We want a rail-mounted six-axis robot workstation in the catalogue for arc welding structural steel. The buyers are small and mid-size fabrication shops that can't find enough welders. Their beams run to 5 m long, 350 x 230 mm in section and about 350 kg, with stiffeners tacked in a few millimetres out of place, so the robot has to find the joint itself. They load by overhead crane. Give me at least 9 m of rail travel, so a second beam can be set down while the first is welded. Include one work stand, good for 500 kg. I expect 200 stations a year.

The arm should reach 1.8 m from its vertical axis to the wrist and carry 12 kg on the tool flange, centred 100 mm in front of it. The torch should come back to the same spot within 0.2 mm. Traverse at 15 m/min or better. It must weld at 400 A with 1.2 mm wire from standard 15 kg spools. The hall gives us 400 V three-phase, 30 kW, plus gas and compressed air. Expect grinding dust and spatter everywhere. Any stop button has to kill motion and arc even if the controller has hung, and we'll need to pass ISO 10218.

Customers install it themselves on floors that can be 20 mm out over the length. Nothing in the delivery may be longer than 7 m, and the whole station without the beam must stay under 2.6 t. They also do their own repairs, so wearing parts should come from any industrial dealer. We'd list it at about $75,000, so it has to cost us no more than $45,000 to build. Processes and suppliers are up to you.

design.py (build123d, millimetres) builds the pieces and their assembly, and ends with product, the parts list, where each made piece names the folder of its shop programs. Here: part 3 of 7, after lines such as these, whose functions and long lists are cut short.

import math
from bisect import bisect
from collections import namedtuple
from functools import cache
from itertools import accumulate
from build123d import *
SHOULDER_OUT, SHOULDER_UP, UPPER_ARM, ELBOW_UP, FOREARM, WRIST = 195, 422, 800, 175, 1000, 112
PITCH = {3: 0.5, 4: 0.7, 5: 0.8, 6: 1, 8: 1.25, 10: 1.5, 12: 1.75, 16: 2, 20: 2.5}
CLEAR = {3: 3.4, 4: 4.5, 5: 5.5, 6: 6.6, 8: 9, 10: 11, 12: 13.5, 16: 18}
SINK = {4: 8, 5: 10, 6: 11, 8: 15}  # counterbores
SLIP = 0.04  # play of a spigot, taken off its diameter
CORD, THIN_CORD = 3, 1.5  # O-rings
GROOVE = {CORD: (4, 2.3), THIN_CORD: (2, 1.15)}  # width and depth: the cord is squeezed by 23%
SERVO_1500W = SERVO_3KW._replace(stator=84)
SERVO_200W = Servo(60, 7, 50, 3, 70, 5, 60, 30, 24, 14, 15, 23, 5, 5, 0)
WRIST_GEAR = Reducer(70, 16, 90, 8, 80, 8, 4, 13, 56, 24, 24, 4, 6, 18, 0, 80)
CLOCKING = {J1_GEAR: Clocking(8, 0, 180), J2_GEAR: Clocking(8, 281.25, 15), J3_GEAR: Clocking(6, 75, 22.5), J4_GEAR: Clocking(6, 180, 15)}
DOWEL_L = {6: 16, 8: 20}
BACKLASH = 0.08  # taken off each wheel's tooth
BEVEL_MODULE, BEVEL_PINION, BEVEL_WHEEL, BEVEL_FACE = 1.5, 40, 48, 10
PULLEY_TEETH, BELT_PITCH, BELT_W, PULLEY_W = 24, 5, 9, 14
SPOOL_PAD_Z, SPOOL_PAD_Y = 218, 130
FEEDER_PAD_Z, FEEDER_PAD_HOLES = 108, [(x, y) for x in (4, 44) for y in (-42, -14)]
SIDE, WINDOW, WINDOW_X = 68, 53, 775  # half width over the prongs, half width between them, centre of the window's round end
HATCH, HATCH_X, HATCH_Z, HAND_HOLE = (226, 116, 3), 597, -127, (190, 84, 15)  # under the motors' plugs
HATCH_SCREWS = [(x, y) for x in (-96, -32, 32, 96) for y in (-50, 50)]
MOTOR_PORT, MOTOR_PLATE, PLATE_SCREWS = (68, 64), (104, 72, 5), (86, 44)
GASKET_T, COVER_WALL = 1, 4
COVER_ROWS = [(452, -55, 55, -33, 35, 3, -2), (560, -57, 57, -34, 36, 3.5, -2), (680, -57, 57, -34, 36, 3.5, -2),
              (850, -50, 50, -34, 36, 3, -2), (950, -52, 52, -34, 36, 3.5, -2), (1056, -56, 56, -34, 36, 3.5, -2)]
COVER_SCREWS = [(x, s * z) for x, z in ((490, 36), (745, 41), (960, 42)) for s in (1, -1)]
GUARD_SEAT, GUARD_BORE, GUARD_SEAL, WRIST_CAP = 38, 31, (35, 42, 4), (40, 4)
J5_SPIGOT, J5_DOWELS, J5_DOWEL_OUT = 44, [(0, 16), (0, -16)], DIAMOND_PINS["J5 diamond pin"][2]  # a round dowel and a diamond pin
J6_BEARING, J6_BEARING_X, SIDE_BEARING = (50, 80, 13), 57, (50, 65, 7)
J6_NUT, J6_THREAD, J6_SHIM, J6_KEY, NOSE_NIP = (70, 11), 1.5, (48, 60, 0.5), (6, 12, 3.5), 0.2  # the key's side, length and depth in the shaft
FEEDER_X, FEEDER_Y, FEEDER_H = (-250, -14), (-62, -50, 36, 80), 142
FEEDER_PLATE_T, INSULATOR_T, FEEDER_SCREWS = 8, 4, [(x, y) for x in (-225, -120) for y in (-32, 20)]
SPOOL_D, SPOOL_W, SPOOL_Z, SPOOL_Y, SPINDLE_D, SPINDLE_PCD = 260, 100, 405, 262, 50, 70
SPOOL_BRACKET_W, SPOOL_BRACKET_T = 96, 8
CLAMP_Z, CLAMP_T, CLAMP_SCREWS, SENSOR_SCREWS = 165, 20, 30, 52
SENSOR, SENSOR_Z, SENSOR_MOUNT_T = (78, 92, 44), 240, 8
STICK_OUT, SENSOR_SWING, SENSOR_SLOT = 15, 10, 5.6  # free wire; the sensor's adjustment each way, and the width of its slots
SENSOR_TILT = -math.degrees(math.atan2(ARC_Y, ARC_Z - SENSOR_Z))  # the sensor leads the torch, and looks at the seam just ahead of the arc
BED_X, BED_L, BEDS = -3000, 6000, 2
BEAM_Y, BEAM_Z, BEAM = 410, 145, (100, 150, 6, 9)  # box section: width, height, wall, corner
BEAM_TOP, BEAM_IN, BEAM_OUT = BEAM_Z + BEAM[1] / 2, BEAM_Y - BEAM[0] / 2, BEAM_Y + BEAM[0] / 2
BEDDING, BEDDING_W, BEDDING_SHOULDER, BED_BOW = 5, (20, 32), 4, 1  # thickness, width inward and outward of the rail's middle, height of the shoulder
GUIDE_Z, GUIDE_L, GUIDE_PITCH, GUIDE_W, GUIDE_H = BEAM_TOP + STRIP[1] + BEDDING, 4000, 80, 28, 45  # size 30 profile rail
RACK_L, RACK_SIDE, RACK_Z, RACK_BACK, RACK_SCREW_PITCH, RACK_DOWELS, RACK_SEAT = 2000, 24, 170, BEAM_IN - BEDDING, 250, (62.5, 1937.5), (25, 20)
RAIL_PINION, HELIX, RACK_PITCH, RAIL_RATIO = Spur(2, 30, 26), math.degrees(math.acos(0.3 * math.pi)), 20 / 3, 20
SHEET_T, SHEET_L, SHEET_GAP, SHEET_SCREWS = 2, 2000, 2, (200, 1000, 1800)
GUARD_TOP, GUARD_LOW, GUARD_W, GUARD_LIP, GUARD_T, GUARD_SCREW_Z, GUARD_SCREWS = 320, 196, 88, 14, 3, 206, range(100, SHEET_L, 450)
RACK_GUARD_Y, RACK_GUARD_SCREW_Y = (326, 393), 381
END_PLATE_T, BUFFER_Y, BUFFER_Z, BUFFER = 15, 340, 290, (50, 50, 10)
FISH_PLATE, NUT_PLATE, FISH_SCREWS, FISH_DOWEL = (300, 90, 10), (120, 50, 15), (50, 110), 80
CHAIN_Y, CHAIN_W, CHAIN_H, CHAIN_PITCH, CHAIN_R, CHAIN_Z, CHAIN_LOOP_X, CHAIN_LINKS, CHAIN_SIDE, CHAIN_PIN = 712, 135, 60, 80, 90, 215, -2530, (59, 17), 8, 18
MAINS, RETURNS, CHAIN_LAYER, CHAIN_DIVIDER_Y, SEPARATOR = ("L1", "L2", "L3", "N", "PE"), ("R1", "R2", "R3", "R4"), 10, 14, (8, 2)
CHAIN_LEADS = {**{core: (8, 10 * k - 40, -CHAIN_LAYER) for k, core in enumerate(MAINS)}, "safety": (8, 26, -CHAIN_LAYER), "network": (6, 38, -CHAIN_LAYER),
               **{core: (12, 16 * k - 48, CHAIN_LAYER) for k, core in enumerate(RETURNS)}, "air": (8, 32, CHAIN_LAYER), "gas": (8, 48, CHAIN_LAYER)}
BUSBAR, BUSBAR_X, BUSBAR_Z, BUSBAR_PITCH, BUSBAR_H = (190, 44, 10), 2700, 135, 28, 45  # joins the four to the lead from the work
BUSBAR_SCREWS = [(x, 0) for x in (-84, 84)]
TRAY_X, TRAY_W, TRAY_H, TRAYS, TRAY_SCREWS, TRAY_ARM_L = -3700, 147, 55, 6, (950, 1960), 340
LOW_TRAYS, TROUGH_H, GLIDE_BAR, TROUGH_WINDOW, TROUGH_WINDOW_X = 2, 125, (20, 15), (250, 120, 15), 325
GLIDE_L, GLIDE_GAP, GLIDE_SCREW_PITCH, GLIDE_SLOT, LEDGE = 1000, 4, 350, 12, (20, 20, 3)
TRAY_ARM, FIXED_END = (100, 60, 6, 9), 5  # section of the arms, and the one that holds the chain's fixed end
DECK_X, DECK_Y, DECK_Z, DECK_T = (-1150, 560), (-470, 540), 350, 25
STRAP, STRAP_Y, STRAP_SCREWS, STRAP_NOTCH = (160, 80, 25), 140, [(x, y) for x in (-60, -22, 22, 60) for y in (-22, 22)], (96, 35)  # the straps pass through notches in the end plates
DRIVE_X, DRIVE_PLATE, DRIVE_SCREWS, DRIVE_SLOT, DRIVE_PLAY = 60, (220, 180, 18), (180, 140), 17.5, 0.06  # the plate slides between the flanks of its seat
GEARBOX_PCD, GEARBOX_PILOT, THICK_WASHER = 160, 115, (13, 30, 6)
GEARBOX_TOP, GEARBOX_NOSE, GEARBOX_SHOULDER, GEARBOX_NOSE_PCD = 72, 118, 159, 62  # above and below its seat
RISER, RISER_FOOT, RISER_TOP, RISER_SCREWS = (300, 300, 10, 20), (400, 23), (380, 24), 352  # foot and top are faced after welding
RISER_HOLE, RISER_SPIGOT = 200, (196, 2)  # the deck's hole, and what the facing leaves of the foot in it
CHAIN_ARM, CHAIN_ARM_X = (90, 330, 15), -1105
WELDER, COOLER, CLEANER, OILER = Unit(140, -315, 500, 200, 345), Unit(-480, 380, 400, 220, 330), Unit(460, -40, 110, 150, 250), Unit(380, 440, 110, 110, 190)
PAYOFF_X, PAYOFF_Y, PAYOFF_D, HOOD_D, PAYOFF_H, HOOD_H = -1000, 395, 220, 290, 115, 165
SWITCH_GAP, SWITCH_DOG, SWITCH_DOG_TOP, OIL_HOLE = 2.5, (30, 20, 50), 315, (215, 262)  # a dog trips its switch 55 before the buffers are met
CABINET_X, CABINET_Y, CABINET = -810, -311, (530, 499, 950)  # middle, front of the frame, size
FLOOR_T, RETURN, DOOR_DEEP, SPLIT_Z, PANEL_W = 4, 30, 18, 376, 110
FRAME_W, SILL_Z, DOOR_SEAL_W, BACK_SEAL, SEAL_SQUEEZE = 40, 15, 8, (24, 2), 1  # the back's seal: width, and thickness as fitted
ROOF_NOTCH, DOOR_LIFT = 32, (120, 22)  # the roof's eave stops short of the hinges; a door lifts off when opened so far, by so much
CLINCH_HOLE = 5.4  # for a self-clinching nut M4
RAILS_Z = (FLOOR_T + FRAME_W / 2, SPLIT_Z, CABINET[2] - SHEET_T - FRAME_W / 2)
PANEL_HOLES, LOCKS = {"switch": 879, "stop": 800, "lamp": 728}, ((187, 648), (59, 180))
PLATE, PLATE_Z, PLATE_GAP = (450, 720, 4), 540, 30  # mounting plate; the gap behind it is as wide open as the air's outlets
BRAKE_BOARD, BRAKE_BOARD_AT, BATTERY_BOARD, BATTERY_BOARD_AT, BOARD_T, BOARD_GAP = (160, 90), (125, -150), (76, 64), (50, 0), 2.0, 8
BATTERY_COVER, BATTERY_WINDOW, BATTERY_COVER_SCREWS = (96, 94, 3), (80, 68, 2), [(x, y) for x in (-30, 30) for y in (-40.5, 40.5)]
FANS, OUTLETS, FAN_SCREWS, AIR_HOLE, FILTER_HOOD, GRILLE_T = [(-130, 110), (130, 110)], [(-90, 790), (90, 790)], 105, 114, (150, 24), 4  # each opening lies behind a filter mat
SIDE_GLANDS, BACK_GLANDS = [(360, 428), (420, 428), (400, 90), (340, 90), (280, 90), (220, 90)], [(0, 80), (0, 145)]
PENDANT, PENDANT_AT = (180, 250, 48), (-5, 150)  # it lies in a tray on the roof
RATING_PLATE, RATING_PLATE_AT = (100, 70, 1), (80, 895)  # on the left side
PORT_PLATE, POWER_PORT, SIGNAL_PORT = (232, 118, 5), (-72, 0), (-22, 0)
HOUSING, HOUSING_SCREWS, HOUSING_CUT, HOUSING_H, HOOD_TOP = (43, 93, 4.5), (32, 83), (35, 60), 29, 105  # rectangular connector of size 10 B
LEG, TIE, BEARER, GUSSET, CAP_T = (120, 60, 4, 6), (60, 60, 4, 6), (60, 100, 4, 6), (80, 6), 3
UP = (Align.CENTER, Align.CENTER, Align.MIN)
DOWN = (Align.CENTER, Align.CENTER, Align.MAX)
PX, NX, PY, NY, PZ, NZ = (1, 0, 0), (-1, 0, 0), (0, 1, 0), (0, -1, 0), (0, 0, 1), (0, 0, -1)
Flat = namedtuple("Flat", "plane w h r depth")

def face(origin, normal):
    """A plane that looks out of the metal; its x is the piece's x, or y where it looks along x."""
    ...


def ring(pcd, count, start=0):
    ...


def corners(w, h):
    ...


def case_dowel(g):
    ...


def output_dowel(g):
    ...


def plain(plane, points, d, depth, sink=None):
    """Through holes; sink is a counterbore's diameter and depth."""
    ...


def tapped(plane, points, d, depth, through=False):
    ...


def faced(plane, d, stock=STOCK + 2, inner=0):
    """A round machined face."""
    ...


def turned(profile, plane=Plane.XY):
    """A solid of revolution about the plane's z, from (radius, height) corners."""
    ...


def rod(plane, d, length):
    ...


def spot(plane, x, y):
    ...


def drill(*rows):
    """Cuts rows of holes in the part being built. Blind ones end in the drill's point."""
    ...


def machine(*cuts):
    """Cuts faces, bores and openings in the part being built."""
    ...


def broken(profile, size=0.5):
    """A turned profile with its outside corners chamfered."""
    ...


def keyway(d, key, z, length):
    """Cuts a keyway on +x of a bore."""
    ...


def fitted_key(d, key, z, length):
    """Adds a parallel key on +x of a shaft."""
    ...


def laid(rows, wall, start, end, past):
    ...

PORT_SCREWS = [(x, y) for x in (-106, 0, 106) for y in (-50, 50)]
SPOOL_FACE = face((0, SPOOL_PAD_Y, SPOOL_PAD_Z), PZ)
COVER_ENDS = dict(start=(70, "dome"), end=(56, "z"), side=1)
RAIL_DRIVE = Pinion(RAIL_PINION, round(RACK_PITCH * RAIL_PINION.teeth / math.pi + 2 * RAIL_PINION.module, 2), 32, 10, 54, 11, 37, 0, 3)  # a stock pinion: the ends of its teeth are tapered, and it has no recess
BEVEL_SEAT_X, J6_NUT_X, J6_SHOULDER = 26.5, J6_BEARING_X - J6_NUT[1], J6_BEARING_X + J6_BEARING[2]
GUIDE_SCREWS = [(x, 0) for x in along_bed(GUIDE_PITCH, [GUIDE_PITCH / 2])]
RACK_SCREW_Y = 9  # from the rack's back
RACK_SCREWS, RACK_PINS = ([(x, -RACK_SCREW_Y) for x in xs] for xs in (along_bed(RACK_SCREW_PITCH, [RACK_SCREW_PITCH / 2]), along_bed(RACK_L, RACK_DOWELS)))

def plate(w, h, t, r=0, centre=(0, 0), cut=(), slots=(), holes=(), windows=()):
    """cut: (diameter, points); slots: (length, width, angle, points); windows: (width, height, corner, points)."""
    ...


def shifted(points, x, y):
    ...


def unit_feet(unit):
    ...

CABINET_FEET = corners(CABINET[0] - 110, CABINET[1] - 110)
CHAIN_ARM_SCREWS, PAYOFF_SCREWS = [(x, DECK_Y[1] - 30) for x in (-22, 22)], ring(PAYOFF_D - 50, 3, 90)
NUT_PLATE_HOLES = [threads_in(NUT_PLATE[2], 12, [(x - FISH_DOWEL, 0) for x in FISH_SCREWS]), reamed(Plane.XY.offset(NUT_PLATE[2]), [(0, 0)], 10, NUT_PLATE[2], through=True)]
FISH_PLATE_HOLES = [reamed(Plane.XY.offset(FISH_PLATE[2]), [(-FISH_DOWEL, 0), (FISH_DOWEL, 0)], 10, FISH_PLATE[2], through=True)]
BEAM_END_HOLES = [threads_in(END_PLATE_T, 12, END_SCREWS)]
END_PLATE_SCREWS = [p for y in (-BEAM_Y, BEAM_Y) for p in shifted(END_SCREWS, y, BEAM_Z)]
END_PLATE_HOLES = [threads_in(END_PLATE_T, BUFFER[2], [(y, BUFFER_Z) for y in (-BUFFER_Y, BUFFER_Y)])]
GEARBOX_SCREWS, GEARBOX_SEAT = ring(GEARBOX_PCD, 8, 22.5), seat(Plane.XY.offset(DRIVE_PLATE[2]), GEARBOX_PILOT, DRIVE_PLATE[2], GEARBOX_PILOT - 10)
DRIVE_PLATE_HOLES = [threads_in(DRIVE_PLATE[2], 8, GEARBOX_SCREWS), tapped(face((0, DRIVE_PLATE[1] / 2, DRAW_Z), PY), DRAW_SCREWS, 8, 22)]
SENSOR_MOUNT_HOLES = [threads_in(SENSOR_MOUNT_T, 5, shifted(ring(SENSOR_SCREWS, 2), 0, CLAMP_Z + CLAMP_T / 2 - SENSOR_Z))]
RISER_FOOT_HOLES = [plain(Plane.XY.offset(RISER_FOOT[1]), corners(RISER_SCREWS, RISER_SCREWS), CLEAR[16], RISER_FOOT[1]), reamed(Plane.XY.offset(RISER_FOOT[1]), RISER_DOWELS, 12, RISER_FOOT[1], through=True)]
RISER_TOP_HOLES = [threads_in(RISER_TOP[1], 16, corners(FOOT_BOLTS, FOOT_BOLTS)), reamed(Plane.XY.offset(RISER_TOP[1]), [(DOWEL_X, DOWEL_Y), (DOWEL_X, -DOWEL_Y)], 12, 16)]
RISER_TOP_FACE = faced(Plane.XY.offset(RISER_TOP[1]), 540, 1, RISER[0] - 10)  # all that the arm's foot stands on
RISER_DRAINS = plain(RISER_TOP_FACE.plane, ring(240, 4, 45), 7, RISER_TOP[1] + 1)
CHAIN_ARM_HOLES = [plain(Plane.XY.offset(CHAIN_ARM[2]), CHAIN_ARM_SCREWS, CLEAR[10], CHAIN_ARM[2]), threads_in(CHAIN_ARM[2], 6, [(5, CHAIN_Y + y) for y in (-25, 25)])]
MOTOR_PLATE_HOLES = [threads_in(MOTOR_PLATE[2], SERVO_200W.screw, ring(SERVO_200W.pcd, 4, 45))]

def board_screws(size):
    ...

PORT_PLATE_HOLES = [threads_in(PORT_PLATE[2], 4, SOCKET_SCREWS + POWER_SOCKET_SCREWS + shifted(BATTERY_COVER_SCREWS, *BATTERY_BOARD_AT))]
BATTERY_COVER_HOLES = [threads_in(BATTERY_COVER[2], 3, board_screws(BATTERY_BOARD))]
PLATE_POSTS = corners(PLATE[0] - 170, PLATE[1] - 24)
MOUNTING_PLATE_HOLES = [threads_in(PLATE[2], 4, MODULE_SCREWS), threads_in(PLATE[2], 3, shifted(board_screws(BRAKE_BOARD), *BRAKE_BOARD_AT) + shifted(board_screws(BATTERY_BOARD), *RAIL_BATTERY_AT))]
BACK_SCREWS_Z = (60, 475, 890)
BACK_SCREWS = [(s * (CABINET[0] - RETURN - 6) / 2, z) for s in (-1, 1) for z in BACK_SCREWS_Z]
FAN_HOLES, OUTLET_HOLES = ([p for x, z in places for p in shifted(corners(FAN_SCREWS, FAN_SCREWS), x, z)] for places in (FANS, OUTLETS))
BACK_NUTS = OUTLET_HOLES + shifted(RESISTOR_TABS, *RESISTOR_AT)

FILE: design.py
def make_end_plate():
    low = BEAM_Z - BEAM[1] / 2 - 10
    return plate(2 * BEAM_OUT + 20, SWITCH_DOG_TOP - low, END_PLATE_T, 10, (0, (SWITCH_DOG_TOP + low) / 2), [(CLEAR[12], END_PLATE_SCREWS)], holes=END_PLATE_HOLES,
                 windows=[(STRAP_NOTCH[0], 2 * STRAP_NOTCH[1], 8, [(y, SWITCH_DOG_TOP) for y in (-STRAP_Y, STRAP_Y)])])


def make_beam_end():
    w, h, wall, r = BEAM
    return plate(w - 2 * wall - 0.2, h - 2 * wall - 0.2, END_PLATE_T, r - wall + 1, holes=BEAM_END_HOLES)

def make_fish_plate():
    return plate(*FISH_PLATE, 10, cut=[(CLEAR[12], [(s * x, 0) for x in FISH_SCREWS for s in (-1, 1)])], holes=FISH_PLATE_HOLES)


def make_nut_plate():
    return plate(*NUT_PLATE, 10, holes=NUT_PLATE_HOLES)


DRIVE_SLOTS = [Flat(face((x, y, DRIVE_PLATE[2]), PZ), CLEAR[12], DRIVE_SLOT, 6.5, DRIVE_PLATE[2] + 0.5) for x, y in corners(*DRIVE_SCREWS)]


def drive_plate_outline(w, t):
    return plate(w, DRIVE_PLATE[1], t, cut=[(GEARBOX_SEAT.inner, [(0, 0)])])


def make_drive_plate():
    """Its slots set the pinion's backlash. The rail's thrust passes by the gearbox's pilot and the plate's ends into the deck."""
    with BuildPart() as carrier:
        add(drive_plate_outline(DRIVE_PLATE[0] - DRIVE_PLAY, DRIVE_PLATE[2]))
        machine(GEARBOX_SEAT, *DRIVE_SLOTS)
        drill(*DRIVE_PLATE_HOLES)
    return carrier.part


RISER_FOOT_FACE = faced(face((0, 0, 0), NZ), 560, RISER_SPIGOT[1], RISER_SPIGOT[0])
RISER_FOOT_DRAINS = plain(RISER_FOOT_FACE.plane, ring(160, 4, 45), 7, RISER_FOOT[1] + RISER_SPIGOT[1])


def riser_foot_blank():
    with BuildPart() as blank:
        with BuildSketch(Plane.XY.offset(-RISER_SPIGOT[1])):
            RectangleRounded(RISER_FOOT[0], RISER_FOOT[0], 20)
            Circle(65, mode=Mode.SUBTRACT)
        extrude(amount=RISER_FOOT[1] + RISER_SPIGOT[1])
    return blank.part


def make_riser_foot():
    with BuildPart() as foot:
        add(riser_foot_blank())
        machine(RISER_FOOT_FACE)
        drill(*RISER_FOOT_HOLES, RISER_FOOT_DRAINS)
    return foot.part


def riser_top_blank():
    return plate(RISER_TOP[0], RISER_TOP[0], RISER_TOP_FACE.plane.origin.Z, 24)


def make_riser_top():
    with BuildPart() as top:
        add(riser_top_blank())
        machine(RISER_TOP_FACE)
        drill(*RISER_TOP_HOLES, RISER_DRAINS)
    return top.part


def make_chain_arm():
    return plate(*CHAIN_ARM, 10, (0, DECK_Y[1] - 55 + CHAIN_ARM[1] / 2), holes=CHAIN_ARM_HOLES)


def make_motor_plate():
    """Its slots tension the belt."""
    return plate(*MOTOR_PLATE, 12, cut=[(SERVO_200W.pilot + 0.5, [(0, 0)])], slots=[(8.5, CLEAR[5], 0, corners(*PLATE_SCREWS))], holes=MOTOR_PLATE_HOLES)


def make_connector_plate():
    return plate(*PORT_PLATE, 8, cut=[(CLEAR[5], PORT_SCREWS), (33, [SIGNAL_PORT])], holes=PORT_PLATE_HOLES, windows=[(*HOUSING_CUT, 2, [POWER_PORT]), (*BATTERY_WINDOW, [BATTERY_BOARD_AT])])


def make_feeder_plate():
    x0, x1 = FEEDER_X[0], FEEDER_PAD_HOLES[-1][0] + 14
    return plate(x1 - x0, 96, FEEDER_PLATE_T, 10, ((x0 + x1) / 2, -10), [(CLEAR[8], FEEDER_PAD_HOLES + FEEDER_SCREWS)])


def make_feeder_insulator():
    return plate(FEEDER_X[1] - FEEDER_X[0], 86, INSULATOR_T, 6, (sum(FEEDER_X) / 2, -7), [(CLEAR[6], FEEDER_SCREWS)])


def rim_outline(wall):
    """The belt cover's outline on its rim, wall inside its skin."""
    half = [(x, y1) for x, y0, y1, *rest in laid(COVER_ROWS, wall, COVER_ENDS["start"], COVER_ENDS["end"], 0)]
    return Face(Wire([Edge.make_spline([Vector(x, y) for x, y in half] + [Vector(x, -y) for x, y in half[::-1]], periodic=True)]))


def make_cover_gasket():
    with BuildPart() as gasket:
        with BuildSketch():
            add(rim_outline(0))
            add(rim_outline(COVER_WALL + 2), mode=Mode.SUBTRACT)
            for x, y in COVER_SCREWS:
                with Locations((x, y + math.copysign(1, y))):
                    SlotOverall(20, 18, rotation=90)
            with Locations(*COVER_SCREWS):
                Circle(CLEAR[5] / 2, mode=Mode.SUBTRACT)
        extrude(amount=GASKET_T, dir=NZ)
    return gasket.part


def make_forearm_hatch():
    return plate(*HATCH, 12, cut=[(CLEAR[4], HATCH_SCREWS)])


def make_hatch_gasket():
    return plate(*HATCH[:2], GASKET_T, 12, cut=[(CLEAR[4], HATCH_SCREWS)], windows=[(*HAND_HOLE, [(0, 0)])])


def make_battery_cover():
    """It carries the cells, and comes off with both plugs in and the encoders powered."""
    return plate(*BATTERY_COVER, 8, cut=[(CLEAR[4], BATTERY_COVER_SCREWS)], holes=BATTERY_COVER_HOLES)


def make_battery_gasket():
    return plate(*BATTERY_COVER[:2], GASKET_T, 8, cut=[(CLEAR[4], BATTERY_COVER_SCREWS)], windows=[(*BATTERY_WINDOW, [(0, 0)])])


def make_sensor_mount():
    """Origin on the sensor's middle, y along the torch; the arc slots set where the sensor looks."""
    low, high = CLAMP_Z - SENSOR_Z - 5, 20
    with BuildPart() as mount:
        with BuildSketch():
            with Locations((0, (low + high) / 2)):
                RectangleRounded(SENSOR_SCREWS + 20, high - low, 8)
            for angle in (SENSOR_TILT, SENSOR_TILT + 180):
                with BuildLine(mode=Mode.PRIVATE) as arc:
                    CenterArc((0, 0), SENSOR_SCREWS / 2, angle - SENSOR_SWING, 2 * SENSOR_SWING)
                SlotArc(arc.wire(), SENSOR_SLOT, mode=Mode.SUBTRACT)
        extrude(amount=SENSOR_MOUNT_T)
        drill(*SENSOR_MOUNT_HOLES)
    return mount.part


def make_cabinet_floor():
    return plate(CABINET[0], CABINET[1], FLOOR_T, cut=[(CLEAR[8], CABINET_FEET)])


def make_cabinet_roof():
    w, deep = CABINET[0], CABINET[1] + DOOR_DEEP + 1
    with BuildPart() as roof:
        with BuildSketch():
            Rectangle(w, deep)
            with Locations((w / 2, -deep / 2)):
                RectangleRounded(2 * ROOF_NOTCH, 2 * (DOOR_DEEP + 1), 3, mode=Mode.SUBTRACT)
        extrude(amount=SHEET_T)
    return roof.part


def make_cabinet_rail():
    return plate(CABINET[0] - 2 * RETURN, FRAME_W, SHEET_T)


def make_cabinet_mullion():
    return plate(FRAME_W, RAILS_Z[2] - RAILS_Z[1] - FRAME_W, SHEET_T)


def make_cabinet_back():
    holes = [(CLEAR[5], BACK_SCREWS), (CLEAR[4], FAN_HOLES), (CLINCH_HOLE, BACK_NUTS), (CLEAR[6], shifted(PLATE_POSTS, 0, PLATE_Z)), (40.3, BACK_GLANDS), (AIR_HOLE, FANS + OUTLETS)]
    return plate(CABINET[0], CABINET[2], SHEET_T, 3, (0, CABINET[2] / 2), holes)


def make_rating_plate():
    return plate(*RATING_PLATE, 4)


def make_mounting_plate():
    return plate(*PLATE, 5, cut=[(CLEAR[6], PLATE_POSTS)], holes=MOUNTING_PLATE_HOLES)


def make_trestle_cap():
    return plate(LEG[1], LEG[0], CAP_T, LEG[3])


def make_trestle_gusset():
    with BuildPart() as gusset:
        with BuildSketch():
            Polygon((0, 0), (0, -GUSSET[0]), (10, -GUSSET[0]), (GUSSET[0], -10), (GUSSET[0], 0), align=None)
        extrude(amount=GUSSET[1], dir=PZ)
    return gusset.part


def make_brake_board():
    return plate(*BRAKE_BOARD, BOARD_T, cut=[(3.2, board_screws(BRAKE_BOARD))])


def make_battery_board():
    pegs = [(s * 23.25, row - s * 6) for row in (-18, 0, 18) for s in (-1, 1)]  # of the cell holders
    return plate(*BATTERY_BOARD, BOARD_T, cut=[(3.2, board_screws(BATTERY_BOARD)), (2.64, pegs)])


# ================================================================ Folded pieces; bends have an inside radius of one thickness, or 1.5 from 6 mm
def bend_radius(t):
    return t if t < 6 else 1.5 * t


def folded(points, t, plane, length):
    """Sheet whose outside follows the corner points, all turning left, drawn out from the plane."""
    outer = [Vector(*p) for p in points]
    normals = [Vector(0, 0, 1).cross(b - a).normalized() for a, b in zip(outer, outer[1:])]
    inner = [p + (a + b) * (t / (1 + a.dot(b))) for p, a, b in zip(outer, normals[:1] + normals, normals + normals[-1:])]
    with BuildPart(mode=Mode.PRIVATE) as sheet:
        with BuildSketch(plane) as section:
            Polygon(*outer, *inner[::-1], align=None)
            for points, r in ((outer, bend_radius(t) + t), (inner, bend_radius(t))):
                fillet([section.vertices().sort_by_distance(p)[0] for p in points[1:-1]], r)
        extrude(amount=length, dir=plane.z_dir)
    return sheet.part


def make_guide_cover():
    """Origin on the beam's outer face, at the floor; +y outward."""
    t = GUARD_T
    with BuildPart() as cover:
        add(folded([(t, GUARD_LOW), (t, GUARD_TOP), (t - GUARD_W, GUARD_TOP), (t - GUARD_W, GUARD_TOP - GUARD_LIP)], t, Plane.YZ.offset(SHEET_GAP / 2), SHEET_L - SHEET_GAP))
        drill(plain(face((0, t, GUARD_SCREW_Z), PY), [(x, 0) for x in GUARD_SCREWS], CLEAR[6], t))
    return cover.part


def make_rack_guard():
    t, (y0, y1) = SHEET_T, RACK_GUARD_Y
    with BuildPart() as guard:
        add(folded([(y1, t), (y0, t), (y0, t - GUARD_LIP)], t, Plane.YZ.offset(SHEET_GAP / 2), SHEET_L - SHEET_GAP))
        drill(plain(Plane.XY.offset(t), [(x, RACK_GUARD_SCREW_Y) for x in SHEET_SCREWS], CLEAR[6], t))
    return guard.part


def channel(h):
    w = TRAY_W / 2
    with BuildPart(mode=Mode.PRIVATE) as tray:
        add(folded([(-w, h), (-w, 0), (w, 0), (w, h)], SHEET_T, Plane.YZ.offset(SHEET_GAP / 2), SHEET_L - SHEET_GAP))
        drill(plain(Plane.XY.offset(SHEET_T), [(x, y) for x in TRAY_SCREWS for y in (-25, 25)], CLEAR[6], SHEET_T))
    return tray.part


def make_chain_tray():
    return channel(TRAY_H)


GLIDE_BAR_Z, WINDOW_FACE = SHEET_T + CHAIN_H - GLIDE_BAR[1] / 2, face((TROUGH_WINDOW_X, 0, SHEET_T), PZ)  # the bars' tops are level with the lower run's
GLIDE_BAR_X = range(GLIDE_L // 2, SHEET_L, GLIDE_L)


def make_chain_trough():
    """The window lets spatter out; past the fixed end the hall's leads come up through it, below the glide bars."""
    with BuildPart() as trough:
        add(channel(TROUGH_H))
        machine(Flat(WINDOW_FACE, *TROUGH_WINDOW, SHEET_T))
        with BuildSketch(Plane.XZ):
            with Locations(*[(x, GLIDE_BAR_Z) for x in GLIDE_BAR_X]):
                Circle(CLEAR[6] / 2)
                with GridLocations(2 * GLIDE_SCREW_PITCH, 1, 2, 1):
                    SlotOverall(GLIDE_SLOT, CLEAR[6])
        extrude(amount=TRAY_W, both=True, mode=Mode.SUBTRACT)
    return trough.part


SPINDLE_FACE = face((0, SPOOL_Y, SPOOL_Z), PY)
SPOOL_BRACKET_HOLES = [tapped(SPINDLE_FACE, ring(SPINDLE_PCD, 3, 30), 6, SPOOL_BRACKET_T, through=True)]


def make_spool_bracket():
    t = SPOOL_BRACKET_T
    with BuildPart() as bracket:
        add(folded([(SPOOL_PAD_Y - 30, SPOOL_PAD_Z), (SPOOL_Y, SPOOL_PAD_Z), (SPOOL_Y, SPOOL_Z + 48)], t, Plane.YZ.offset(-SPOOL_BRACKET_W / 2), SPOOL_BRACKET_W))
        drill(plain(SPOOL_FACE.offset(t), corners(44, 30), CLEAR[8], t), *SPOOL_BRACKET_HOLES)
    return bracket.part


def cabinet_side(side, glands=()):
    """Origin at its front outer corner, on the deck."""
    outline = [(-side * RETURN, 0), (0, 0), (0, CABINET[1]), (-side * RETURN, CABINET[1])][::side]
    with BuildPart() as panel:
        add(folded(outline, SHEET_T, Plane.XY.offset(FLOOR_T), CABINET[2] - FLOOR_T - SHEET_T))
        back = face((-side * (RETURN + 6) / 2, CABINET[1], 0), PY)
        drill(plain(back, [(0, -z) for z in BACK_SCREWS_Z], CLEAR[5], SHEET_T), plain(Plane.YZ, glands[:1], 40.3, SHEET_T), plain(Plane.YZ, glands[1:], 25.3, SHEET_T))
    return panel.part


def make_left_side():
    return cabinet_side(-1)


def make_right_side():
    return cabinet_side(1, SIDE_GLANDS)


def pan(x0, x1, z0, z1, holes):
    """A door or panel with four returns; x and y as on the cabinet's front, its face on z = 0."""
    gap = SHEET_T + bend_radius(SHEET_T) + 1
    with BuildPart() as door:
        add(folded([(x1, -DOOR_DEEP), (x1, 0), (x0, 0), (x0, -DOOR_DEEP)], SHEET_T, Plane.XZ.offset(gap - z1), z1 - z0 - 2 * gap))
        add(folded([(z1, -DOOR_DEEP), (z1, 0), (z0, 0), (z0, -DOOR_DEEP)], SHEET_T, Plane.YZ.offset(x0 + gap), x1 - x0 - 2 * gap))
        drill(plain(Plane.XY, holes, 22.3, SHEET_T))
    return door.part


HINGE_D, DOOR_TOP, DOOR_STUD_Z = 12, CABINET[2] - 5, (SPLIT_Z + 70, 110)
DOOR_RIGHT, HINGES_Z = CABINET[0] - 5 - HINGE_D, (70, 310, 460, 860)


DOORS = {"upper": (PANEL_W + 3, DOOR_RIGHT, SPLIT_Z + 3, DOOR_TOP), "lower": (4, DOOR_RIGHT, SILL_Z, SPLIT_Z - 3)}


def make_switch_panel():
    """It is seam-welded to the frame all round, and the welds fill its corners"""
    return pan(4, PANEL_W, SPLIT_Z + 3, DOOR_TOP, [(PANEL_W / 2 + 2, z) for z in PANEL_HOLES.values()])


def make_upper_door():
    return pan(*DOORS["upper"], LOCKS[:1])


def make_lower_door():
    return pan(*DOORS["lower"], LOCKS[1:])


def make_pendant_tray():
    w, h = (size / 2 + 6 for size in PENDANT[:2])
    return pan(-w, w, -h, h, [])


# ================================================================ Bought: motors and reducers
GAP = 0.3  # between the fixed and the moving part of a bought unit


def sunk(plane, points, d, depth):
    """Tapped holes of a bought unit."""
    add([rod(spot(plane, x, y).offset(-depth), d, depth) for x, y in points], mode=Mode.SUBTRACT)


def listed(plane, points, d, depth, male=False, pitch=None):
    return [{"male": male, "d": d, "pitch": pitch or PITCH[d], "from": list(plane.from_local_coords((x, y, 0))), "to": list(plane.from_local_coords((x, y, -depth)))} for x, y in points]


def groove(d, z, way, cord=CORD):
    """Cuts an O-ring's groove round a pilot, in the face at z."""
    r, (w, deep) = d / 2 + 1, GROOVE[cord]
    add(turned([(r, z), (r + w, z), (r + w, z + way * deep), (r, z + way * deep)]), mode=Mode.SUBTRACT)


def servo_section(m):
    with BuildSketch() as section:
        RectangleRounded(m.frame, m.frame, m.frame / 12)
        with PolarLocations(m.pcd / 2 + m.frame / 2 - 0.95 * m.screw, 4, 45):
            RectangleRounded(m.frame, 3.2 * m.screw, 1.2 * m.screw, mode=Mode.SUBTRACT)
    return section.sketch


@cache
def stator(m):
    """Flange face on z = 0, shaft toward +z."""
    with BuildPart() as case:
        with BuildSketch():
            RectangleRounded(m.frame, m.frame, m.frame / 14)
        extrude(amount=-m.plate)
        extrude(Pos(0, 0, -m.plate) * servo_section(m), amount=m.stator, dir=NZ)
        add(turned([(0, 0), ((m.pilot - SLIP) / 2, 0), ((m.pilot - SLIP) / 2, m.pilot_h - 0.5), (m.pilot / 2 - 0.5, m.pilot_h), (0, m.pilot_h)]))
        with Locations((0, 0, -m.plate - 4)):
            Cylinder(0.28 * m.frame + 0.6, m.stator - 12, align=DOWN, mode=Mode.SUBTRACT)
        Cylinder(m.shaft / 2 + 3 + GAP, 4 * m.stator, mode=Mode.SUBTRACT)
        drill(plain(Plane.XY, ring(m.pcd, 4, 45), CLEAR[m.screw], m.plate))
        if m.cord:
            groove(m.pilot, 0, -1, m.cord)
    return case.part


@cache
def rotor(m):
    r, drum, back = m.shaft / 2 + 3, 0.28 * m.frame, -m.plate - m.stator
    with BuildPart() as shaft:
        add(turned([(0, m.reach), (m.shaft / 2 - 0.5, m.reach), ((m.shaft - SLIP / 2) / 2, m.reach - 0.5), ((m.shaft - SLIP / 2) / 2, m.collar), (r, m.collar), (r, -m.plate - 4 - GAP),
                    (drum, -m.plate - 4 - GAP), (drum, back + 8 + GAP), (r, back + 8 + GAP), (r, back - m.brake - m.cap / 2), (0, back - m.brake - m.cap / 2)]))
        fitted_key(m.shaft, m.key, m.collar, m.reach - m.collar - 1)
        sunk(Plane.XY.offset(m.reach), [(0, 0)], m.end_screw, 2.6 * m.end_screw)
    return shaft.part


@cache
def brake(m):
    with BuildPart() as case:
        extrude(Pos(0, 0, -m.plate - m.stator) * servo_section(m), amount=m.brake, dir=NZ)
        Cylinder(m.shaft / 2 + 3 + GAP, 6 * m.stator, mode=Mode.SUBTRACT)
    return case.part


def plug_reach(m):
    return m.frame / 2 + (12 if m.frame > 100 else -1)


def plug_z(m):
    return -m.plate - m.stator - m.brake - m.cap / 2


@cache
def encoder(m):
    """The rear cap, with the keyed plugs for power and for the encoder."""
    top, r = -m.plate - m.stator - m.brake, 0.34 * m.frame
    with BuildPart() as cap:
        add(turned([(0, top - m.cap / 2 - 1), (m.shaft / 2 + 3 + GAP, top - m.cap / 2 - 1), (m.shaft / 2 + 3 + GAP, top), (r, top), (r, top - m.cap + 4), (r - 4, top - m.cap), (0, top - m.cap)]))
        for way, d in ((NX, 0.7 * m.cap), (PY, 0.55 * m.cap)):
            add(rod(face((0, 0, plug_z(m)), way).offset(r - 4), d, plug_reach(m) - r + 4))
    return cap.part


def bearing_waist(g):
    return -g.depth / 2, g.nose / 3, g.out_d / 2 - 7


@cache
def reducer_case(g, start=0):
    low, high, waist = bearing_waist(g)
    pilot, inside = (g.pilot - SLIP) / 2, g.out_d / 2 + GAP
    with BuildPart() as case:
        add(turned(broken([(inside, -g.depth), (pilot, -g.depth), (pilot, 0), (g.flange / 2, 0), (g.flange / 2, g.flange_t), (pilot, g.flange_t), (pilot, g.nose), (inside, g.nose),
                           (inside, high - GAP), (waist + GAP, high - GAP), (waist + GAP, low + GAP), (inside, low + GAP)])))
        drill(plain(Plane.XY.offset(g.flange_t), ring(g.pcd, g.count, start), CLEAR[g.screw], g.flange_t), plain(Plane.XY.offset(g.flange_t), case_dowel(g), CLOCKING[g].d, g.flange_t))
        groove(g.pilot, 0, 1)
    return case.part


def output_threads(g):
    return Plane.XY.offset(g.out_z), ring(g.out_pcd, g.out_count), g.out_screw, 2 * g.out_screw


@cache
def reducer_output(g):
    low, high, waist = bearing_waist(g)
    r, inside = (g.out_d - SLIP) / 2, g.shaft / 2 + GAP
    race = [(inside, GAP), (inside + 4, GAP), (inside + 4, -8 - GAP), (inside, -8 - GAP)] if g.bore else []
    end = [(g.bore / 2, g.out_z), (g.bore / 2, g.out_z - 4), (inside, g.out_z - 4)] if g.bore else [(0, g.out_z), (0, g.out_z - 6), (inside, g.out_z - 6)]
    with BuildPart() as output:
        add(turned([(inside, 1 - g.depth), (r, 1 - g.depth), (r, low), (waist, low), (waist, high), (r, high), (r, g.out_z - 0.5), (r - 0.5, g.out_z), *end, *race]))
        sunk(*output_threads(g))
        sunk(Plane.XY.offset(g.out_z), output_dowel(g), CLOCKING[g].d, DOWEL_L[CLOCKING[g].d] / 2 + 2)
    return output.part


def input_threads(out, pcd, d):
    return face((0, 0, -out), NZ), ring(pcd, 6), d, 2.4 * d


@cache
def hollow_input(g, out, pcd, d):
    r = (g.shaft - SLIP) / 2
    with BuildPart() as shaft:
        add(turned(broken([(g.bore / 2, -out), (r, -out), (r, -8), (r + 4, -8), (r + 4, 0), (r, 0), (r, g.out_z - 4 - GAP), (g.bore / 2, g.out_z - 4 - GAP)])))
        sunk(*input_threads(out, pcd, d))
    return shaft.part


INPUT_GEAR_L = 62


@cache
def input_gear(g, m):
    """A cycloidal reducer's input gear; z = 0 on the motor shaft's collar."""
    deep = m.reach - m.collar + 1
    with BuildPart() as gear:
        add(turned(broken([(m.shaft / 2, 0), (g.shaft / 2, 0), (g.shaft / 2, INPUT_GEAR_L), (4.5, INPUT_GEAR_L), (4.5, deep), (m.shaft / 2, deep)])))
        keyway(m.shaft, m.key, 0, deep)
    return gear.part


WRIST_OUT_Z, WRIST_SHAFT = SIDE - 51, 14  # the wrist's units seat on z = 0, with their output below


@cache
def wrist_case():
    g = WRIST_GEAR
    pilot = (g.pilot - SLIP) / 2
    with BuildPart() as case:
        add(turned(broken([(g.out_d / 2 + GAP, -g.depth), (pilot, -g.depth), (pilot, 0), (g.flange / 2, 0), (g.flange / 2, g.flange_t), (31, g.flange_t), (31, g.nose),
                           (g.shaft / 2 + GAP, g.nose), (g.shaft / 2 + GAP, 7), (25, 7), (25, -2), (g.out_d / 2 + GAP, -2)])))
        drill(plain(Plane.XY.offset(g.flange_t), ring(g.pcd, g.count, 22.5), CLEAR[g.screw], g.flange_t))
    return case.part


J5_THREADS = (face((0, 0, -WRIST_GEAR.out_z), NZ), ring(WRIST_GEAR.out_pcd, WRIST_GEAR.out_count, 45), WRIST_GEAR.out_screw, 14)
J6_SHAFT_END = SIDE - 36


def make_j5_output():
    g, spigot = WRIST_GEAR, (J5_SPIGOT - SLIP) / 2
    with BuildPart() as output:
        add(turned(broken([(0, -g.out_z), (spigot, -g.out_z), (spigot, -WRIST_OUT_Z), (g.out_d / 2, -WRIST_OUT_Z), (g.out_d / 2, -2 - GAP), (0, -2 - GAP)])))
        sunk(*J5_THREADS)
        sunk(J5_THREADS[0], J5_DOWELS, 8, J5_DOWEL_OUT + 2)
    return output.part


def make_j6_output():
    r = (WRIST_SHAFT - SLIP / 2) / 2
    with BuildPart() as output:
        add(turned(broken([(0, -J6_SHAFT_END), (r, -J6_SHAFT_END), (r, -WRIST_OUT_Z), (WRIST_GEAR.out_d / 2, -WRIST_OUT_Z), (WRIST_GEAR.out_d / 2, -2 - GAP), (0, -2 - GAP)])))
        fitted_key(WRIST_SHAFT, 5, 1 - J6_SHAFT_END, J6_SHAFT_END - WRIST_OUT_Z - 1)
        sunk(face((0, 0, -J6_SHAFT_END), NZ), [(0, 0)], 5, 13)
    return output.part


@cache
def wave_generator():
    m, r = SERVO_200W, (WRIST_SHAFT - SLIP / 2) / 2
    with BuildPart() as shaft:
        add(turned([(0, -2), (25 - GAP, -2), (25 - GAP, 7 - GAP), (WRIST_GEAR.shaft / 2, 7 - GAP), (WRIST_GEAR.shaft / 2, m.collar), (r, m.collar), (r, m.reach), (0, m.reach)]))
        fitted_key(WRIST_SHAFT, m.key, m.collar, m.reach - m.collar - 1)
        sunk(Plane.XY.offset(m.reach), [(0, 0)], 5, 13)
    return shaft.part


PULLEY_R, PULLEY_SEAT = PULLEY_TEETH * BELT_PITCH / 2 / math.pi - 0.57, 9


@cache
def make_pulley():
    rim = (PULLEY_W - BELT_W - 2) / 2
    with BuildPart() as pulley:
        with BuildSketch(Plane.XY.offset(rim)):
            Circle(PULLEY_R)
            with PolarLocations(PULLEY_R - 0.6, PULLEY_TEETH):
                Circle(1.55, mode=Mode.SUBTRACT)
        extrude(amount=BELT_W + 2)
        with Locations((0, 0, 0), (0, 0, PULLEY_W - rim)):
            Cylinder(PULLEY_R + 3, rim, align=UP)
        with Locations((0, 0, PULLEY_W)):
            CounterBoreHole(WRIST_SHAFT / 2, 11, PULLEY_W - PULLEY_SEAT)
        keyway(WRIST_SHAFT, SERVO_200W.key, 0, PULLEY_SEAT)
    return pulley.part


def belt(centres):
    """From the motor's pulley at the origin to the reducer's on +x."""
    with BuildPart() as band:
        with BuildSketch(Plane.XY.offset((PULLEY_W - BELT_W) / 2)):
            with Locations((centres / 2, 0)):
                SlotCenterToCenter(centres, 2 * PULLEY_R + 3.6)
                SlotCenterToCenter(centres, 2 * PULLEY_R, mode=Mode.SUBTRACT)
                with GridLocations(BELT_PITCH, 2 * PULLEY_R - 1.6, int(centres / BELT_PITCH) - 5, 2):
                    Rectangle(2.6, 2.4)
        extrude(amount=BELT_W)
    return band.part


def bevel_gear(teeth, mate, rest):
    """Straight bevel teeth with their apex at the origin; rest gives the hub's corners, from the back round to the bore."""
    m, cone = BEVEL_MODULE, math.atan2(teeth, mate)
    r, far = m * teeth / 2, m * math.hypot(teeth, mate) / 2
    small, virtual = 1 - BEVEL_FACE / far, r / math.cos(cone)
    at = lambda rise: (r + rise * math.cos(cone), far * math.cos(cone) - rise * math.sin(cone))
    involute = lambda a: math.tan(a) - a
    base = virtual * math.cos(math.radians(20))
    half = lambda rise: (virtual + rise) * ((math.pi * m / 4 - BACKLASH / 2) / virtual + involute(math.radians(20)) - involute(math.acos(min(base / (virtual + rise), 1))))
    flank = [Vector(at(rise)[0], half(rise), at(rise)[1]) for rise in (-1.5 * m, -0.5 * m, 0.25 * m, m)]
    outline = flank + [Vector(p.X, -p.Y, p.Z) for p in flank[::-1]]
    tooth = Solid.make_loft([Wire.make_polygon([p * f for p in outline]) for f in (small + 0.004, 0.996)], ruled=True)
    root, back = at(-1.25 * m), at(-3 * m)
    with BuildPart(mode=Mode.PRIVATE) as gear:
        add(turned([(back[0] * small, back[1] * small), (root[0] * small, root[1] * small), root, back, *rest, (rest[-1][0], back[1] * small)]))
        add([Rot(0, 0, 360 * k / teeth) * tooth for k in range(teeth)])
    return gear.part


BEVEL_WASHER_Y, SIDE_BEARING_Y = 35, 41


def make_bevel_pinion():
    hub = (SIDE_BEARING[0] + 0.01) / 2
    with BuildPart() as pinion:
        add(bevel_gear(BEVEL_PINION, BEVEL_WHEEL, [(hub + 1.6, 40), (hub + 1.6, SIDE_BEARING_Y), (hub, SIDE_BEARING_Y), (hub, SIDE - WRIST_OUT_Z), (WRIST_SHAFT / 2, SIDE - WRIST_OUT_Z),
                                                   (WRIST_SHAFT / 2, BEVEL_WASHER_Y), (11, BEVEL_WASHER_Y)]))
        keyway(WRIST_SHAFT, 5, BEVEL_WASHER_Y, 20)
    return pinion.part


def make_bevel_wheel():
    end = J6_NUT_X - J6_SHIM[2]
    with BuildPart() as wheel:
        add(bevel_gear(BEVEL_WHEEL, BEVEL_PINION, [(31, 34), (31, end), (J6_SHIM[0] / 2, end)]))
        keyway(J6_SHIM[0], J6_KEY[0], end - J6_KEY[1] - 1, J6_KEY[1] + 1)
    return wheel.part


def make_parallel_key():
    side, length, deep = J6_KEY
    with BuildPart() as key:
        with BuildSketch():
            SlotOverall(length, side, rotation=90)
        extrude(amount=side)
    return key.part


def make_bearing_nut():
    """Its narrow face bears on the inner ring only."""
    (big, w), r = J6_NUT, J6_BEARING[0] / 2
    with BuildPart() as lock_nut:
        add(turned([(r, 0), (big / 2, 0), (big / 2, w - 3), (r + 5.5, w), (r, w)]))
        with PolarLocations(big / 2, 4):
            Box(5, 6, w, align=UP, mode=Mode.SUBTRACT)
    return lock_nut.part


def make_sealing_cap():
    r, w = WRIST_CAP[0] / 2 + 0.1, WRIST_CAP[1]
    return revolved([(0, 0), (r, 0), (r, w), (r - 2, w), (r - 2, 1.5), (0, 1.5)])


def bearing_ring(size, outer):
    d, big, w = size
    a, b = ((d + big) / 4 + GAP / 2, big / 2) if outer else (d / 2, (d + big) / 4 - GAP / 2)
    with BuildPart() as race:
        add(turned(broken([(a, 0), (b, 0), (b, w), (a, w)], 0.3)))
    return race.part


def lip_seal(d, big, w):
    t = min(1.5, 0.15 * (big - d))
    with BuildPart() as seal:
        add(turned([(d / 2 + t, 0), (big / 2 + 0.1, 0), (big / 2 + 0.1, w), (big / 2 - t, w), (big / 2 - t, t), (d / 2 + 5 * t / 3, t), (d / 2 + 5 * t / 3, w - t), (d / 2 - SLIP / 2, w - 4 * t / 3), (d / 2 - SLIP / 2, w - 2 * t)]))
    return seal.part


def o_ring(inside, cord):
    with BuildPart() as seal:
        Torus((inside + cord) / 2, cord / 2)
    return seal.part

GEARBOX_TOP_FACE = face((0, 0, -GEARBOX_TOP), NZ)  # the rail's gearbox seats on z = 0, with its output toward +z
GEARBOX_END = GEARBOX_SHOULDER + RAIL_DRIVE.seat - 1
NOSE_THREADS = (Plane.XY.offset(GEARBOX_NOSE), ring(GEARBOX_NOSE_PCD, 4, 45), 5, 10)


def make_gearbox_case():
    m, pilot = SERVO_1500W, (GEARBOX_PILOT - SLIP) / 2
    with BuildPart() as case:
        Cylinder(GEARBOX_PCD / 2 + 11, 14, align=DOWN)
        with BuildSketch(Plane.XY.offset(-GEARBOX_TOP)):
            RectangleRounded(m.frame, m.frame, 22)
        extrude(amount=22)
        add(turned(broken([(0, 22 - GEARBOX_TOP), (56, 22 - GEARBOX_TOP), (56, -14), (pilot, -14), (pilot, 80), (45, 80), (45, GEARBOX_NOSE), (0, GEARBOX_NOSE)], 1)))
        add(turned([(0, -GEARBOX_TOP), (m.pilot / 2, -GEARBOX_TOP), (m.pilot / 2, 6 - GEARBOX_TOP), (20 + GAP, 6 - GEARBOX_TOP), (20 + GAP, 10), (40, 10), (40, 70), (20 + GAP, 70), (20 + GAP, GEARBOX_NOSE), (0, GEARBOX_NOSE)]), mode=Mode.SUBTRACT)
        drill(plain(Plane.XY, GEARBOX_SCREWS, CLEAR[8], 14))
        sunk(GEARBOX_TOP_FACE, ring(m.pcd, 4, 45), m.screw, 16)
        sunk(*NOSE_THREADS)
    return case.part


def make_gearbox_output():
    r = (RAIL_DRIVE.bore - SLIP / 2) / 2
    with BuildPart() as shaft:
        add(turned([(0, 10 + GAP), (40 - GAP, 10 + GAP), (40 - GAP, 70 - GAP), (20, 70 - GAP), (20, GEARBOX_SHOULDER), (r, GEARBOX_SHOULDER), (r, GEARBOX_END), (0, GEARBOX_END)]))
        fitted_key(RAIL_DRIVE.bore, RAIL_DRIVE.key, GEARBOX_SHOULDER, RAIL_DRIVE.seat - 2)
        sunk(Plane.XY.offset(GEARBOX_END), [(0, 0)], 12, 28)
    return shaft.part


def make_gearbox_input():
    m = SERVO_1500W
    with BuildPart() as hub:
        add(turned([(m.shaft / 2, m.collar - GEARBOX_TOP), (20, m.collar - GEARBOX_TOP), (20, 10), (0, 10), (0, m.reach + 2 - GEARBOX_TOP), (m.shaft / 2, m.reach + 2 - GEARBOX_TOP)]))
        keyway(m.shaft, m.key, m.collar - GEARBOX_TOP, m.reach - m.collar)
    return hub.part


# ================================================================ Bought: guides, rack and chain
def guide_section(play):
    w, waist, h = GUIDE_W / 2 + play, 10.25 + play, 26
    with BuildSketch(Plane.YZ) as section:
        half = [(w, -play), (w, 0.45 * h), (waist, 0.58 * h), (waist, 0.68 * h), (w, 0.8 * h), (w, 0.95 * h + play), (w - 0.05 * h, h + play)]
        Polygon(*half, *[(-y, z) for y, z in half[::-1]], align=None)
    return section.sketch


def make_guide_rail():
    with BuildPart() as rail:
        extrude(guide_section(0), amount=GUIDE_L, dir=PX)
        drill(plain(Plane.XY.offset(26), [(x, 0) for x in range(GUIDE_PITCH // 2, GUIDE_L, GUIDE_PITCH)], CLEAR[8], 26, (14, 12)))
    return rail.part


def bedding(outline, *holes):
    with BuildPart() as resin:
        with BuildSketch(Plane.YZ):
            Polygon(*outline, align=None)
        extrude(amount=BED_L)
        drill(*holes)
    return resin.part


def make_guide_bedding():
    """Origin under the rail's middle; the shoulder lies outward."""
    (w, out), side = BEDDING_W, GUIDE_W / 2
    return bedding([(-w, -BEDDING), (out, -BEDDING), (out, BEDDING_SHOULDER), (side, BEDDING_SHOULDER), (side, 0), (-w, 0)], plain(Plane.XY, GUIDE_SCREWS, CLEAR[8], BEDDING))


def make_rack_bedding():
    """Origin at the rack's back lower edge."""
    w = 2 * RACK_SCREW_Y
    return bedding([(-w, -BEDDING), (BEDDING, -BEDDING), (BEDDING, RACK_SIDE), (0, RACK_SIDE), (0, 0), (-w, 0)], plain(Plane.XY, RACK_SCREWS, CLEAR[6], BEDDING), plain(Plane.XY, RACK_PINS, 6, BEDDING))


BLOCK_L, BLOCK_THREADS = 97.4, (Plane.XY.offset(GUIDE_H), corners(40, 40), 8, 10)


def make_guide_block():
    with BuildPart() as block:
        with Locations((0, 0, 6)):
            Box(70, 60, GUIDE_H - 6, align=UP)
            Box(BLOCK_L, 58, GUIDE_H - 8, align=UP)
        extrude(guide_section(0.15), amount=50, both=True, mode=Mode.SUBTRACT)
        sunk(*BLOCK_THREADS)
    return block.part


def make_rack():
    """Its back on y = 0 and its teeth toward -y; a gap lies at each end, at half height."""
    m, slant = RAIL_PINION.module, math.tan(math.radians(HELIX))
    lean, line = math.tan(math.radians(20)) / math.cos(math.radians(HELIX)), m - RACK_SIDE
    teeth = [(k * RACK_PITCH + s * (RACK_PITCH / 4 - rise * lean), line + rise) for k in range(-2, round(RACK_L / RACK_PITCH) + 3) for s, rise in ((-1, -m), (-1, 1.25 * m), (1, 1.25 * m), (1, -m))]
    outline = Face(Wire.make_polygon([(x + slant * RACK_SIDE / 2, y, 0) for x, y in [*teeth, (teeth[-1][0], 0), (teeth[0][0], 0)]]))
    with BuildPart() as rack:
        add(Solid.extrude(outline, (-slant * RACK_SIDE, 0, RACK_SIDE)))
        Box(RACK_L, 100, 100, align=(Align.MIN, Align.CENTER, Align.CENTER), mode=Mode.INTERSECT)
        drill(plain(Plane.XY.offset(RACK_SIDE), [(x, -RACK_SCREW_Y) for x in range(RACK_SCREW_PITCH // 2, RACK_L, RACK_SCREW_PITCH)], CLEAR[6], RACK_SIDE, (SINK[6], 7)),
              plain(Plane.XY.offset(RACK_SIDE), [(x, -RACK_SCREW_Y) for x in RACK_DOWELS], 6, RACK_SIDE))
    return rack.part


CHAIN_FIXED_X, CHAIN_MOVING_X, CHAIN_TOP = TRAY_X + FIXED_END // 2 * SHEET_L + TRAY_SCREWS[FIXED_END % 2], CHAIN_ARM_X + 5, CHAIN_Z + 2 * CHAIN_R


# Three links make the loop.
LOOP_RISE = CHAIN_R - CHAIN_PITCH / 2
LOOP_BACK = CHAIN_LOOP_X - math.sqrt(CHAIN_PITCH ** 2 - LOOP_RISE ** 2)
LOOP_PINS = [(CHAIN_LOOP_X, CHAIN_Z), (LOOP_BACK, CHAIN_Z + LOOP_RISE), (LOOP_BACK, CHAIN_TOP - LOOP_RISE), (CHAIN_LOOP_X, CHAIN_TOP)]


def separator():
    """A shelf and a divider between a link's sides and crossbars; the link lies along x."""
    (length, t), inside = SEPARATOR, CHAIN_H - 20
    with BuildPart(mode=Mode.PRIVATE) as cross:
        Box(length, CHAIN_W - 2 * CHAIN_SIDE, t)
        with Locations((0, CHAIN_DIVIDER_Y, 0)):
            Box(length, t, inside)
    return cross.part.solid()


def chain_run(pins, end, low, high):
    """Side links with their pins' heads, crossbars, separators, and the end bracket with the strain relief that grips each lead, between two heights; x and z as in the station."""
    links = [Location(((a[0] + b[0]) / 2, (a[1] + b[1]) / 2), math.degrees(math.atan2(b[1] - a[1], b[0] - a[0]))) for a, b in zip(pins, pins[1:])]
    cheek, (x, z), cross = Face(Wire.make_circle(CHAIN_H / 2 - 0.5), [Wire.make_circle(CHAIN_PIN / 2)]), end, separator()
    outline = Sketch() + ([Pos(p) * cheek for p in pins] + [link * Face.make_rect(CHAIN_PITCH - 30, CHAIN_H) for link in links] + [Pos(x - 20, z) * Face.make_rect(80, CHAIN_H)])
    outline &= Pos(0, (low + high) / 2) * Face.make_rect(2 * BED_L, high - low)
    bars = [link * Pos(0, y) * Face.make_rect(30, 6) for link in links for y in (CHAIN_H / 2 - 7, 7 - CHAIN_H / 2)]
    bars = [bar for bar in bars if low < bar.center().Y < high] + [Pos(x, z - CHAIN_H / 2 + 2) * Face.make_rect(36, 4), Pos(x - 32, z) * Face.make_rect(16, 40)]
    sides = [Solid.extrude(Plane.XZ.offset(y) * outline.face(), (0, -CHAIN_SIDE, 0)) for y in (-CHAIN_W / 2, CHAIN_W / 2 - CHAIN_SIDE)]
    heads = [rod(face((u, side * (CHAIN_W / 2 - CHAIN_SIDE + 1), v), (0, side, 0)), CHAIN_PIN + 2, CHAIN_SIDE - 2) for u, v in pins if low < v < high for side in (-1, 1)]
    crosses = [Plane.XZ.location * link * Plane.XZ.location.inverse() * cross for link in links[1::2] if low < link.position.Y < high]
    outward = math.copysign(1, z - CHAIN_Z - CHAIN_R)
    with BuildPart() as run:
        add(sides[0].fuse(sides[1], *[Solid.extrude(Plane.XZ.offset(CHAIN_SIDE - CHAIN_W / 2) * bar, (0, 2 * CHAIN_SIDE - CHAIN_W, 0)) for bar in bars], *crosses, *heads))
        drill(plain(Plane.XY.offset(z - CHAIN_H / 2 + 4), [(x, -25), (x, 25)], CLEAR[6], 4), *[plain(face((x - 24, 0, z), PX), [(y, outward * layer)], d, 16) for d, y, layer in CHAIN_LEADS.values()])
    return run.part


def make_chain_fixed_run():
    lower = [(CHAIN_LOOP_X + CHAIN_PITCH * k, CHAIN_Z) for k in range(CHAIN_LINKS[0] + 1)]
    return chain_run(LOOP_PINS[1:2] + lower, (CHAIN_FIXED_X, CHAIN_Z), 0, CHAIN_Z + CHAIN_H / 2)


def make_chain_moving_run():
    upper = [(CHAIN_LOOP_X + CHAIN_PITCH * k, CHAIN_TOP) for k in range(CHAIN_LINKS[1] + 1)]
    return chain_run(LOOP_PINS[:-1] + upper, (CHAIN_MOVING_X, CHAIN_TOP), CHAIN_Z + CHAIN_H / 2 + GAP, CHAIN_TOP + CHAIN_H)


def make_return_busbar():
    """A copper bar with five studs and their nuts, on an insulating base."""
    with BuildPart() as busbar:
        add(plate(*BUSBAR, 6, cut=[(CLEAR[6], BUSBAR_SCREWS)]))
        Box(5 * BUSBAR_PITCH, 30, BUSBAR_H - 20, align=UP)
        with GridLocations(BUSBAR_PITCH, 1, 5, 1):
            Cylinder(5, BUSBAR_H, align=UP)
        with BuildSketch():
            with GridLocations(BUSBAR_PITCH, 1, 5, 1):
                RegularPolygon(8, 6, major_radius=False)
        extrude(amount=BUSBAR_H - 6)
    return busbar.part


def make_edge_guard():
    """A rubber liner in the trough's window, with its collar on z = 0."""
    w, h, r = TROUGH_WINDOW
    with BuildPart() as guard:
        for more, height in ((8, 2), (0.3, -6)):
            with BuildSketch():
                RectangleRounded(w + more, h + more, r + more / 2)
                RectangleRounded(w - 4, h - 4, r - 2, mode=Mode.SUBTRACT)
            extrude(amount=height)
    return guard.part


def revolved(profile):
    with BuildPart() as part:
        add(turned(profile))
    return part.part


def make_levelling_foot():
    """Its lug takes an M12 floor anchor."""
    with BuildPart() as foot:
        with BuildSketch():
            with Locations((0, 45)):
                SlotOverall(80, 36, rotation=90)
        extrude(amount=6)
        add(turned([(0, 0), (40, 0), (40, 6), (18, 16), (10, 16), (10, 100), (0, 100)]))
        drill(plain(Plane.XY.offset(6), [(0, 67)], CLEAR[12], 6))
    return foot.part


def buffer(d, h, stud, stud_l):
    return revolved([(0, -stud_l), (stud / 2, -stud_l), (stud / 2, 0), (d / 2, 0), (d / 2, h - 4), (d / 2 - 4, h), (0, h)])


SWITCH_TIP = SWITCH_DOG_TOP + SWITCH_GAP - DECK_Z


def make_limit_switch():
    return revolved([(0, SWITCH_TIP), (6, SWITCH_TIP), (6, 22), (4.5, 24), (4.5, 38), (0, 38)])


# ================================================================ Bought: welding gear
def appliance(unit, front=0):
    """A case on two foot bars, with vents; front is the depth of a panel of its own at the -x end."""
    with BuildPart() as case:
        with Locations((front / 2, 0, 15)):
            Box(unit.w - front, unit.d, unit.h, align=UP)
        fillet(case.edges().filter_by(Axis.X).group_by(Axis.Z)[-1], 14)
        with GridLocations(unit.w - 20, 1, 2, 1):
            Box(60, unit.d - 16, 5, align=UP)
        with GridLocations(unit.w - 40 - front, 1, 2, 1):
            Box(30 + front, unit.d - 16, 15, align=UP)
        with BuildSketch(face((unit.w / 2 - 50, -unit.d / 2, unit.h * 0.62), NY)):
            with GridLocations(1, 14, 1, 7):
                Rectangle(50, 5)
        extrude(amount=-2, mode=Mode.SUBTRACT)
        drill(plain(Plane.XY.offset(5), unit_feet(unit), CLEAR[8], 5))
    return case.part


WELDER_FRONT, WELD_SOCKETS = 18, [(-50, 70), (50, 70)]
WELDER_SCREWS = [(x, z) for x in (-210, 0, 210) for z in (-145, 145)]


def make_welder():
    with BuildPart() as welder:
        add(appliance(WELDER, WELDER_FRONT))
        with BuildSketch(Plane.YZ.offset(-WELDER.w / 2 + 60), Plane.YZ.offset(WELDER.w / 2 - 80)):
            with Locations((0, WELDER.h + 15)):
                RectangleRounded(130, 56, 12)
                RectangleRounded(106, 36, 6, mode=Mode.SUBTRACT)
        extrude(amount=22)
        with BuildSketch(Plane.YZ.offset(WELDER.w / 2 - WELDER_FRONT)):  # the seam between the hood and the rear panel
            with Locations((0, 30)):
                Rectangle(WELDER.d + 2, WELDER.h, align=(Align.CENTER, Align.MIN))
            with Locations((0, 14)):
                RectangleRounded(WELDER.d - 2, WELDER.h, 13, align=(Align.CENTER, Align.MIN), mode=Mode.SUBTRACT)
        extrude(amount=1.5, mode=Mode.SUBTRACT)
        for side in (-1, 1):  # the hood's screws
            flank = face((0, side * WELDER.d / 2, WELDER.h / 2 + 15), (0, side, 0))
            add([turned([(0, 0), (5, 0), (5, 1.5), (3.5, 3), (1.5, 3), (1.5, 1), (0, 1)], spot(flank, x, z)) for x, z in WELDER_SCREWS])
    return welder.part


def make_welder_front():
    plane = face((-WELDER.w / 2, 0, 15), NX)
    with BuildPart() as panel:
        with BuildSketch(plane):
            with Locations((0, -WELDER.h / 2)):
                RectangleRounded(WELDER.d, WELDER.h, 14)
        extrude(amount=-WELDER_FRONT)
        with BuildSketch(plane):
            with Locations((0, 55 - WELDER.h)):
                Rectangle(150, 50)
            with Locations((0, -160)):
                with GridLocations(1, 12, 1, 7):
                    Rectangle(150, 5)
        extrude(amount=-3, mode=Mode.SUBTRACT)
        add([rod(spot(plane, y, 110 - WELDER.h), 26, 12) for y in (-50, 50)] + [rod(spot(plane, y, -z), 30, 14) for y, z in WELD_SOCKETS])
    return panel.part


def make_torch_cleaner():
    with BuildPart() as cleaner:
        add(appliance(CLEANER))
        with Locations((0, -35, CLEANER.h + 15), (0, 35, CLEANER.h + 15)):
            Cylinder(22, 35, align=UP)
            Cylinder(14, 35, align=UP, mode=Mode.SUBTRACT)
    return cleaner.part


def make_payoff_drum():
    """Holds a spare coil; the wire in use comes from the spool."""
    r = PAYOFF_D / 2
    with BuildPart() as drum:
        add(turned([(0, 0), (r, 0), (r, PAYOFF_H - 4), (HOOD_D / 2, PAYOFF_H - 4), (HOOD_D / 2, PAYOFF_H), (r - 3, PAYOFF_H), (r - 3, 5), (0, 5)]))
        drill(plain(Plane.XY.offset(5), PAYOFF_SCREWS, CLEAR[8], 5))
    return drum.part


def make_payoff_hood():
    r = HOOD_D / 2
    return revolved([(r, -4), (r + 3, -4), (r + 3, 6), (18, HOOD_H), (5, HOOD_H), (5, HOOD_H - 3), (17, HOOD_H - 3), (r - 3, 6), (r - 3, 0), (r, 0)])


FEEDER_Z = FEEDER_PAD_Z + FEEDER_PLATE_T + INSULATOR_T
FEEDER_THREADS = (face((0, 0, FEEDER_Z), NZ), [(x, -y) for x, y in FEEDER_SCREWS], 6, 11)
FEED_ROLLS = [(sum(FEEDER_X) / 2 + x, ELBOW_UP + z) for x in (-26, 26) for z in (-19, 19)]
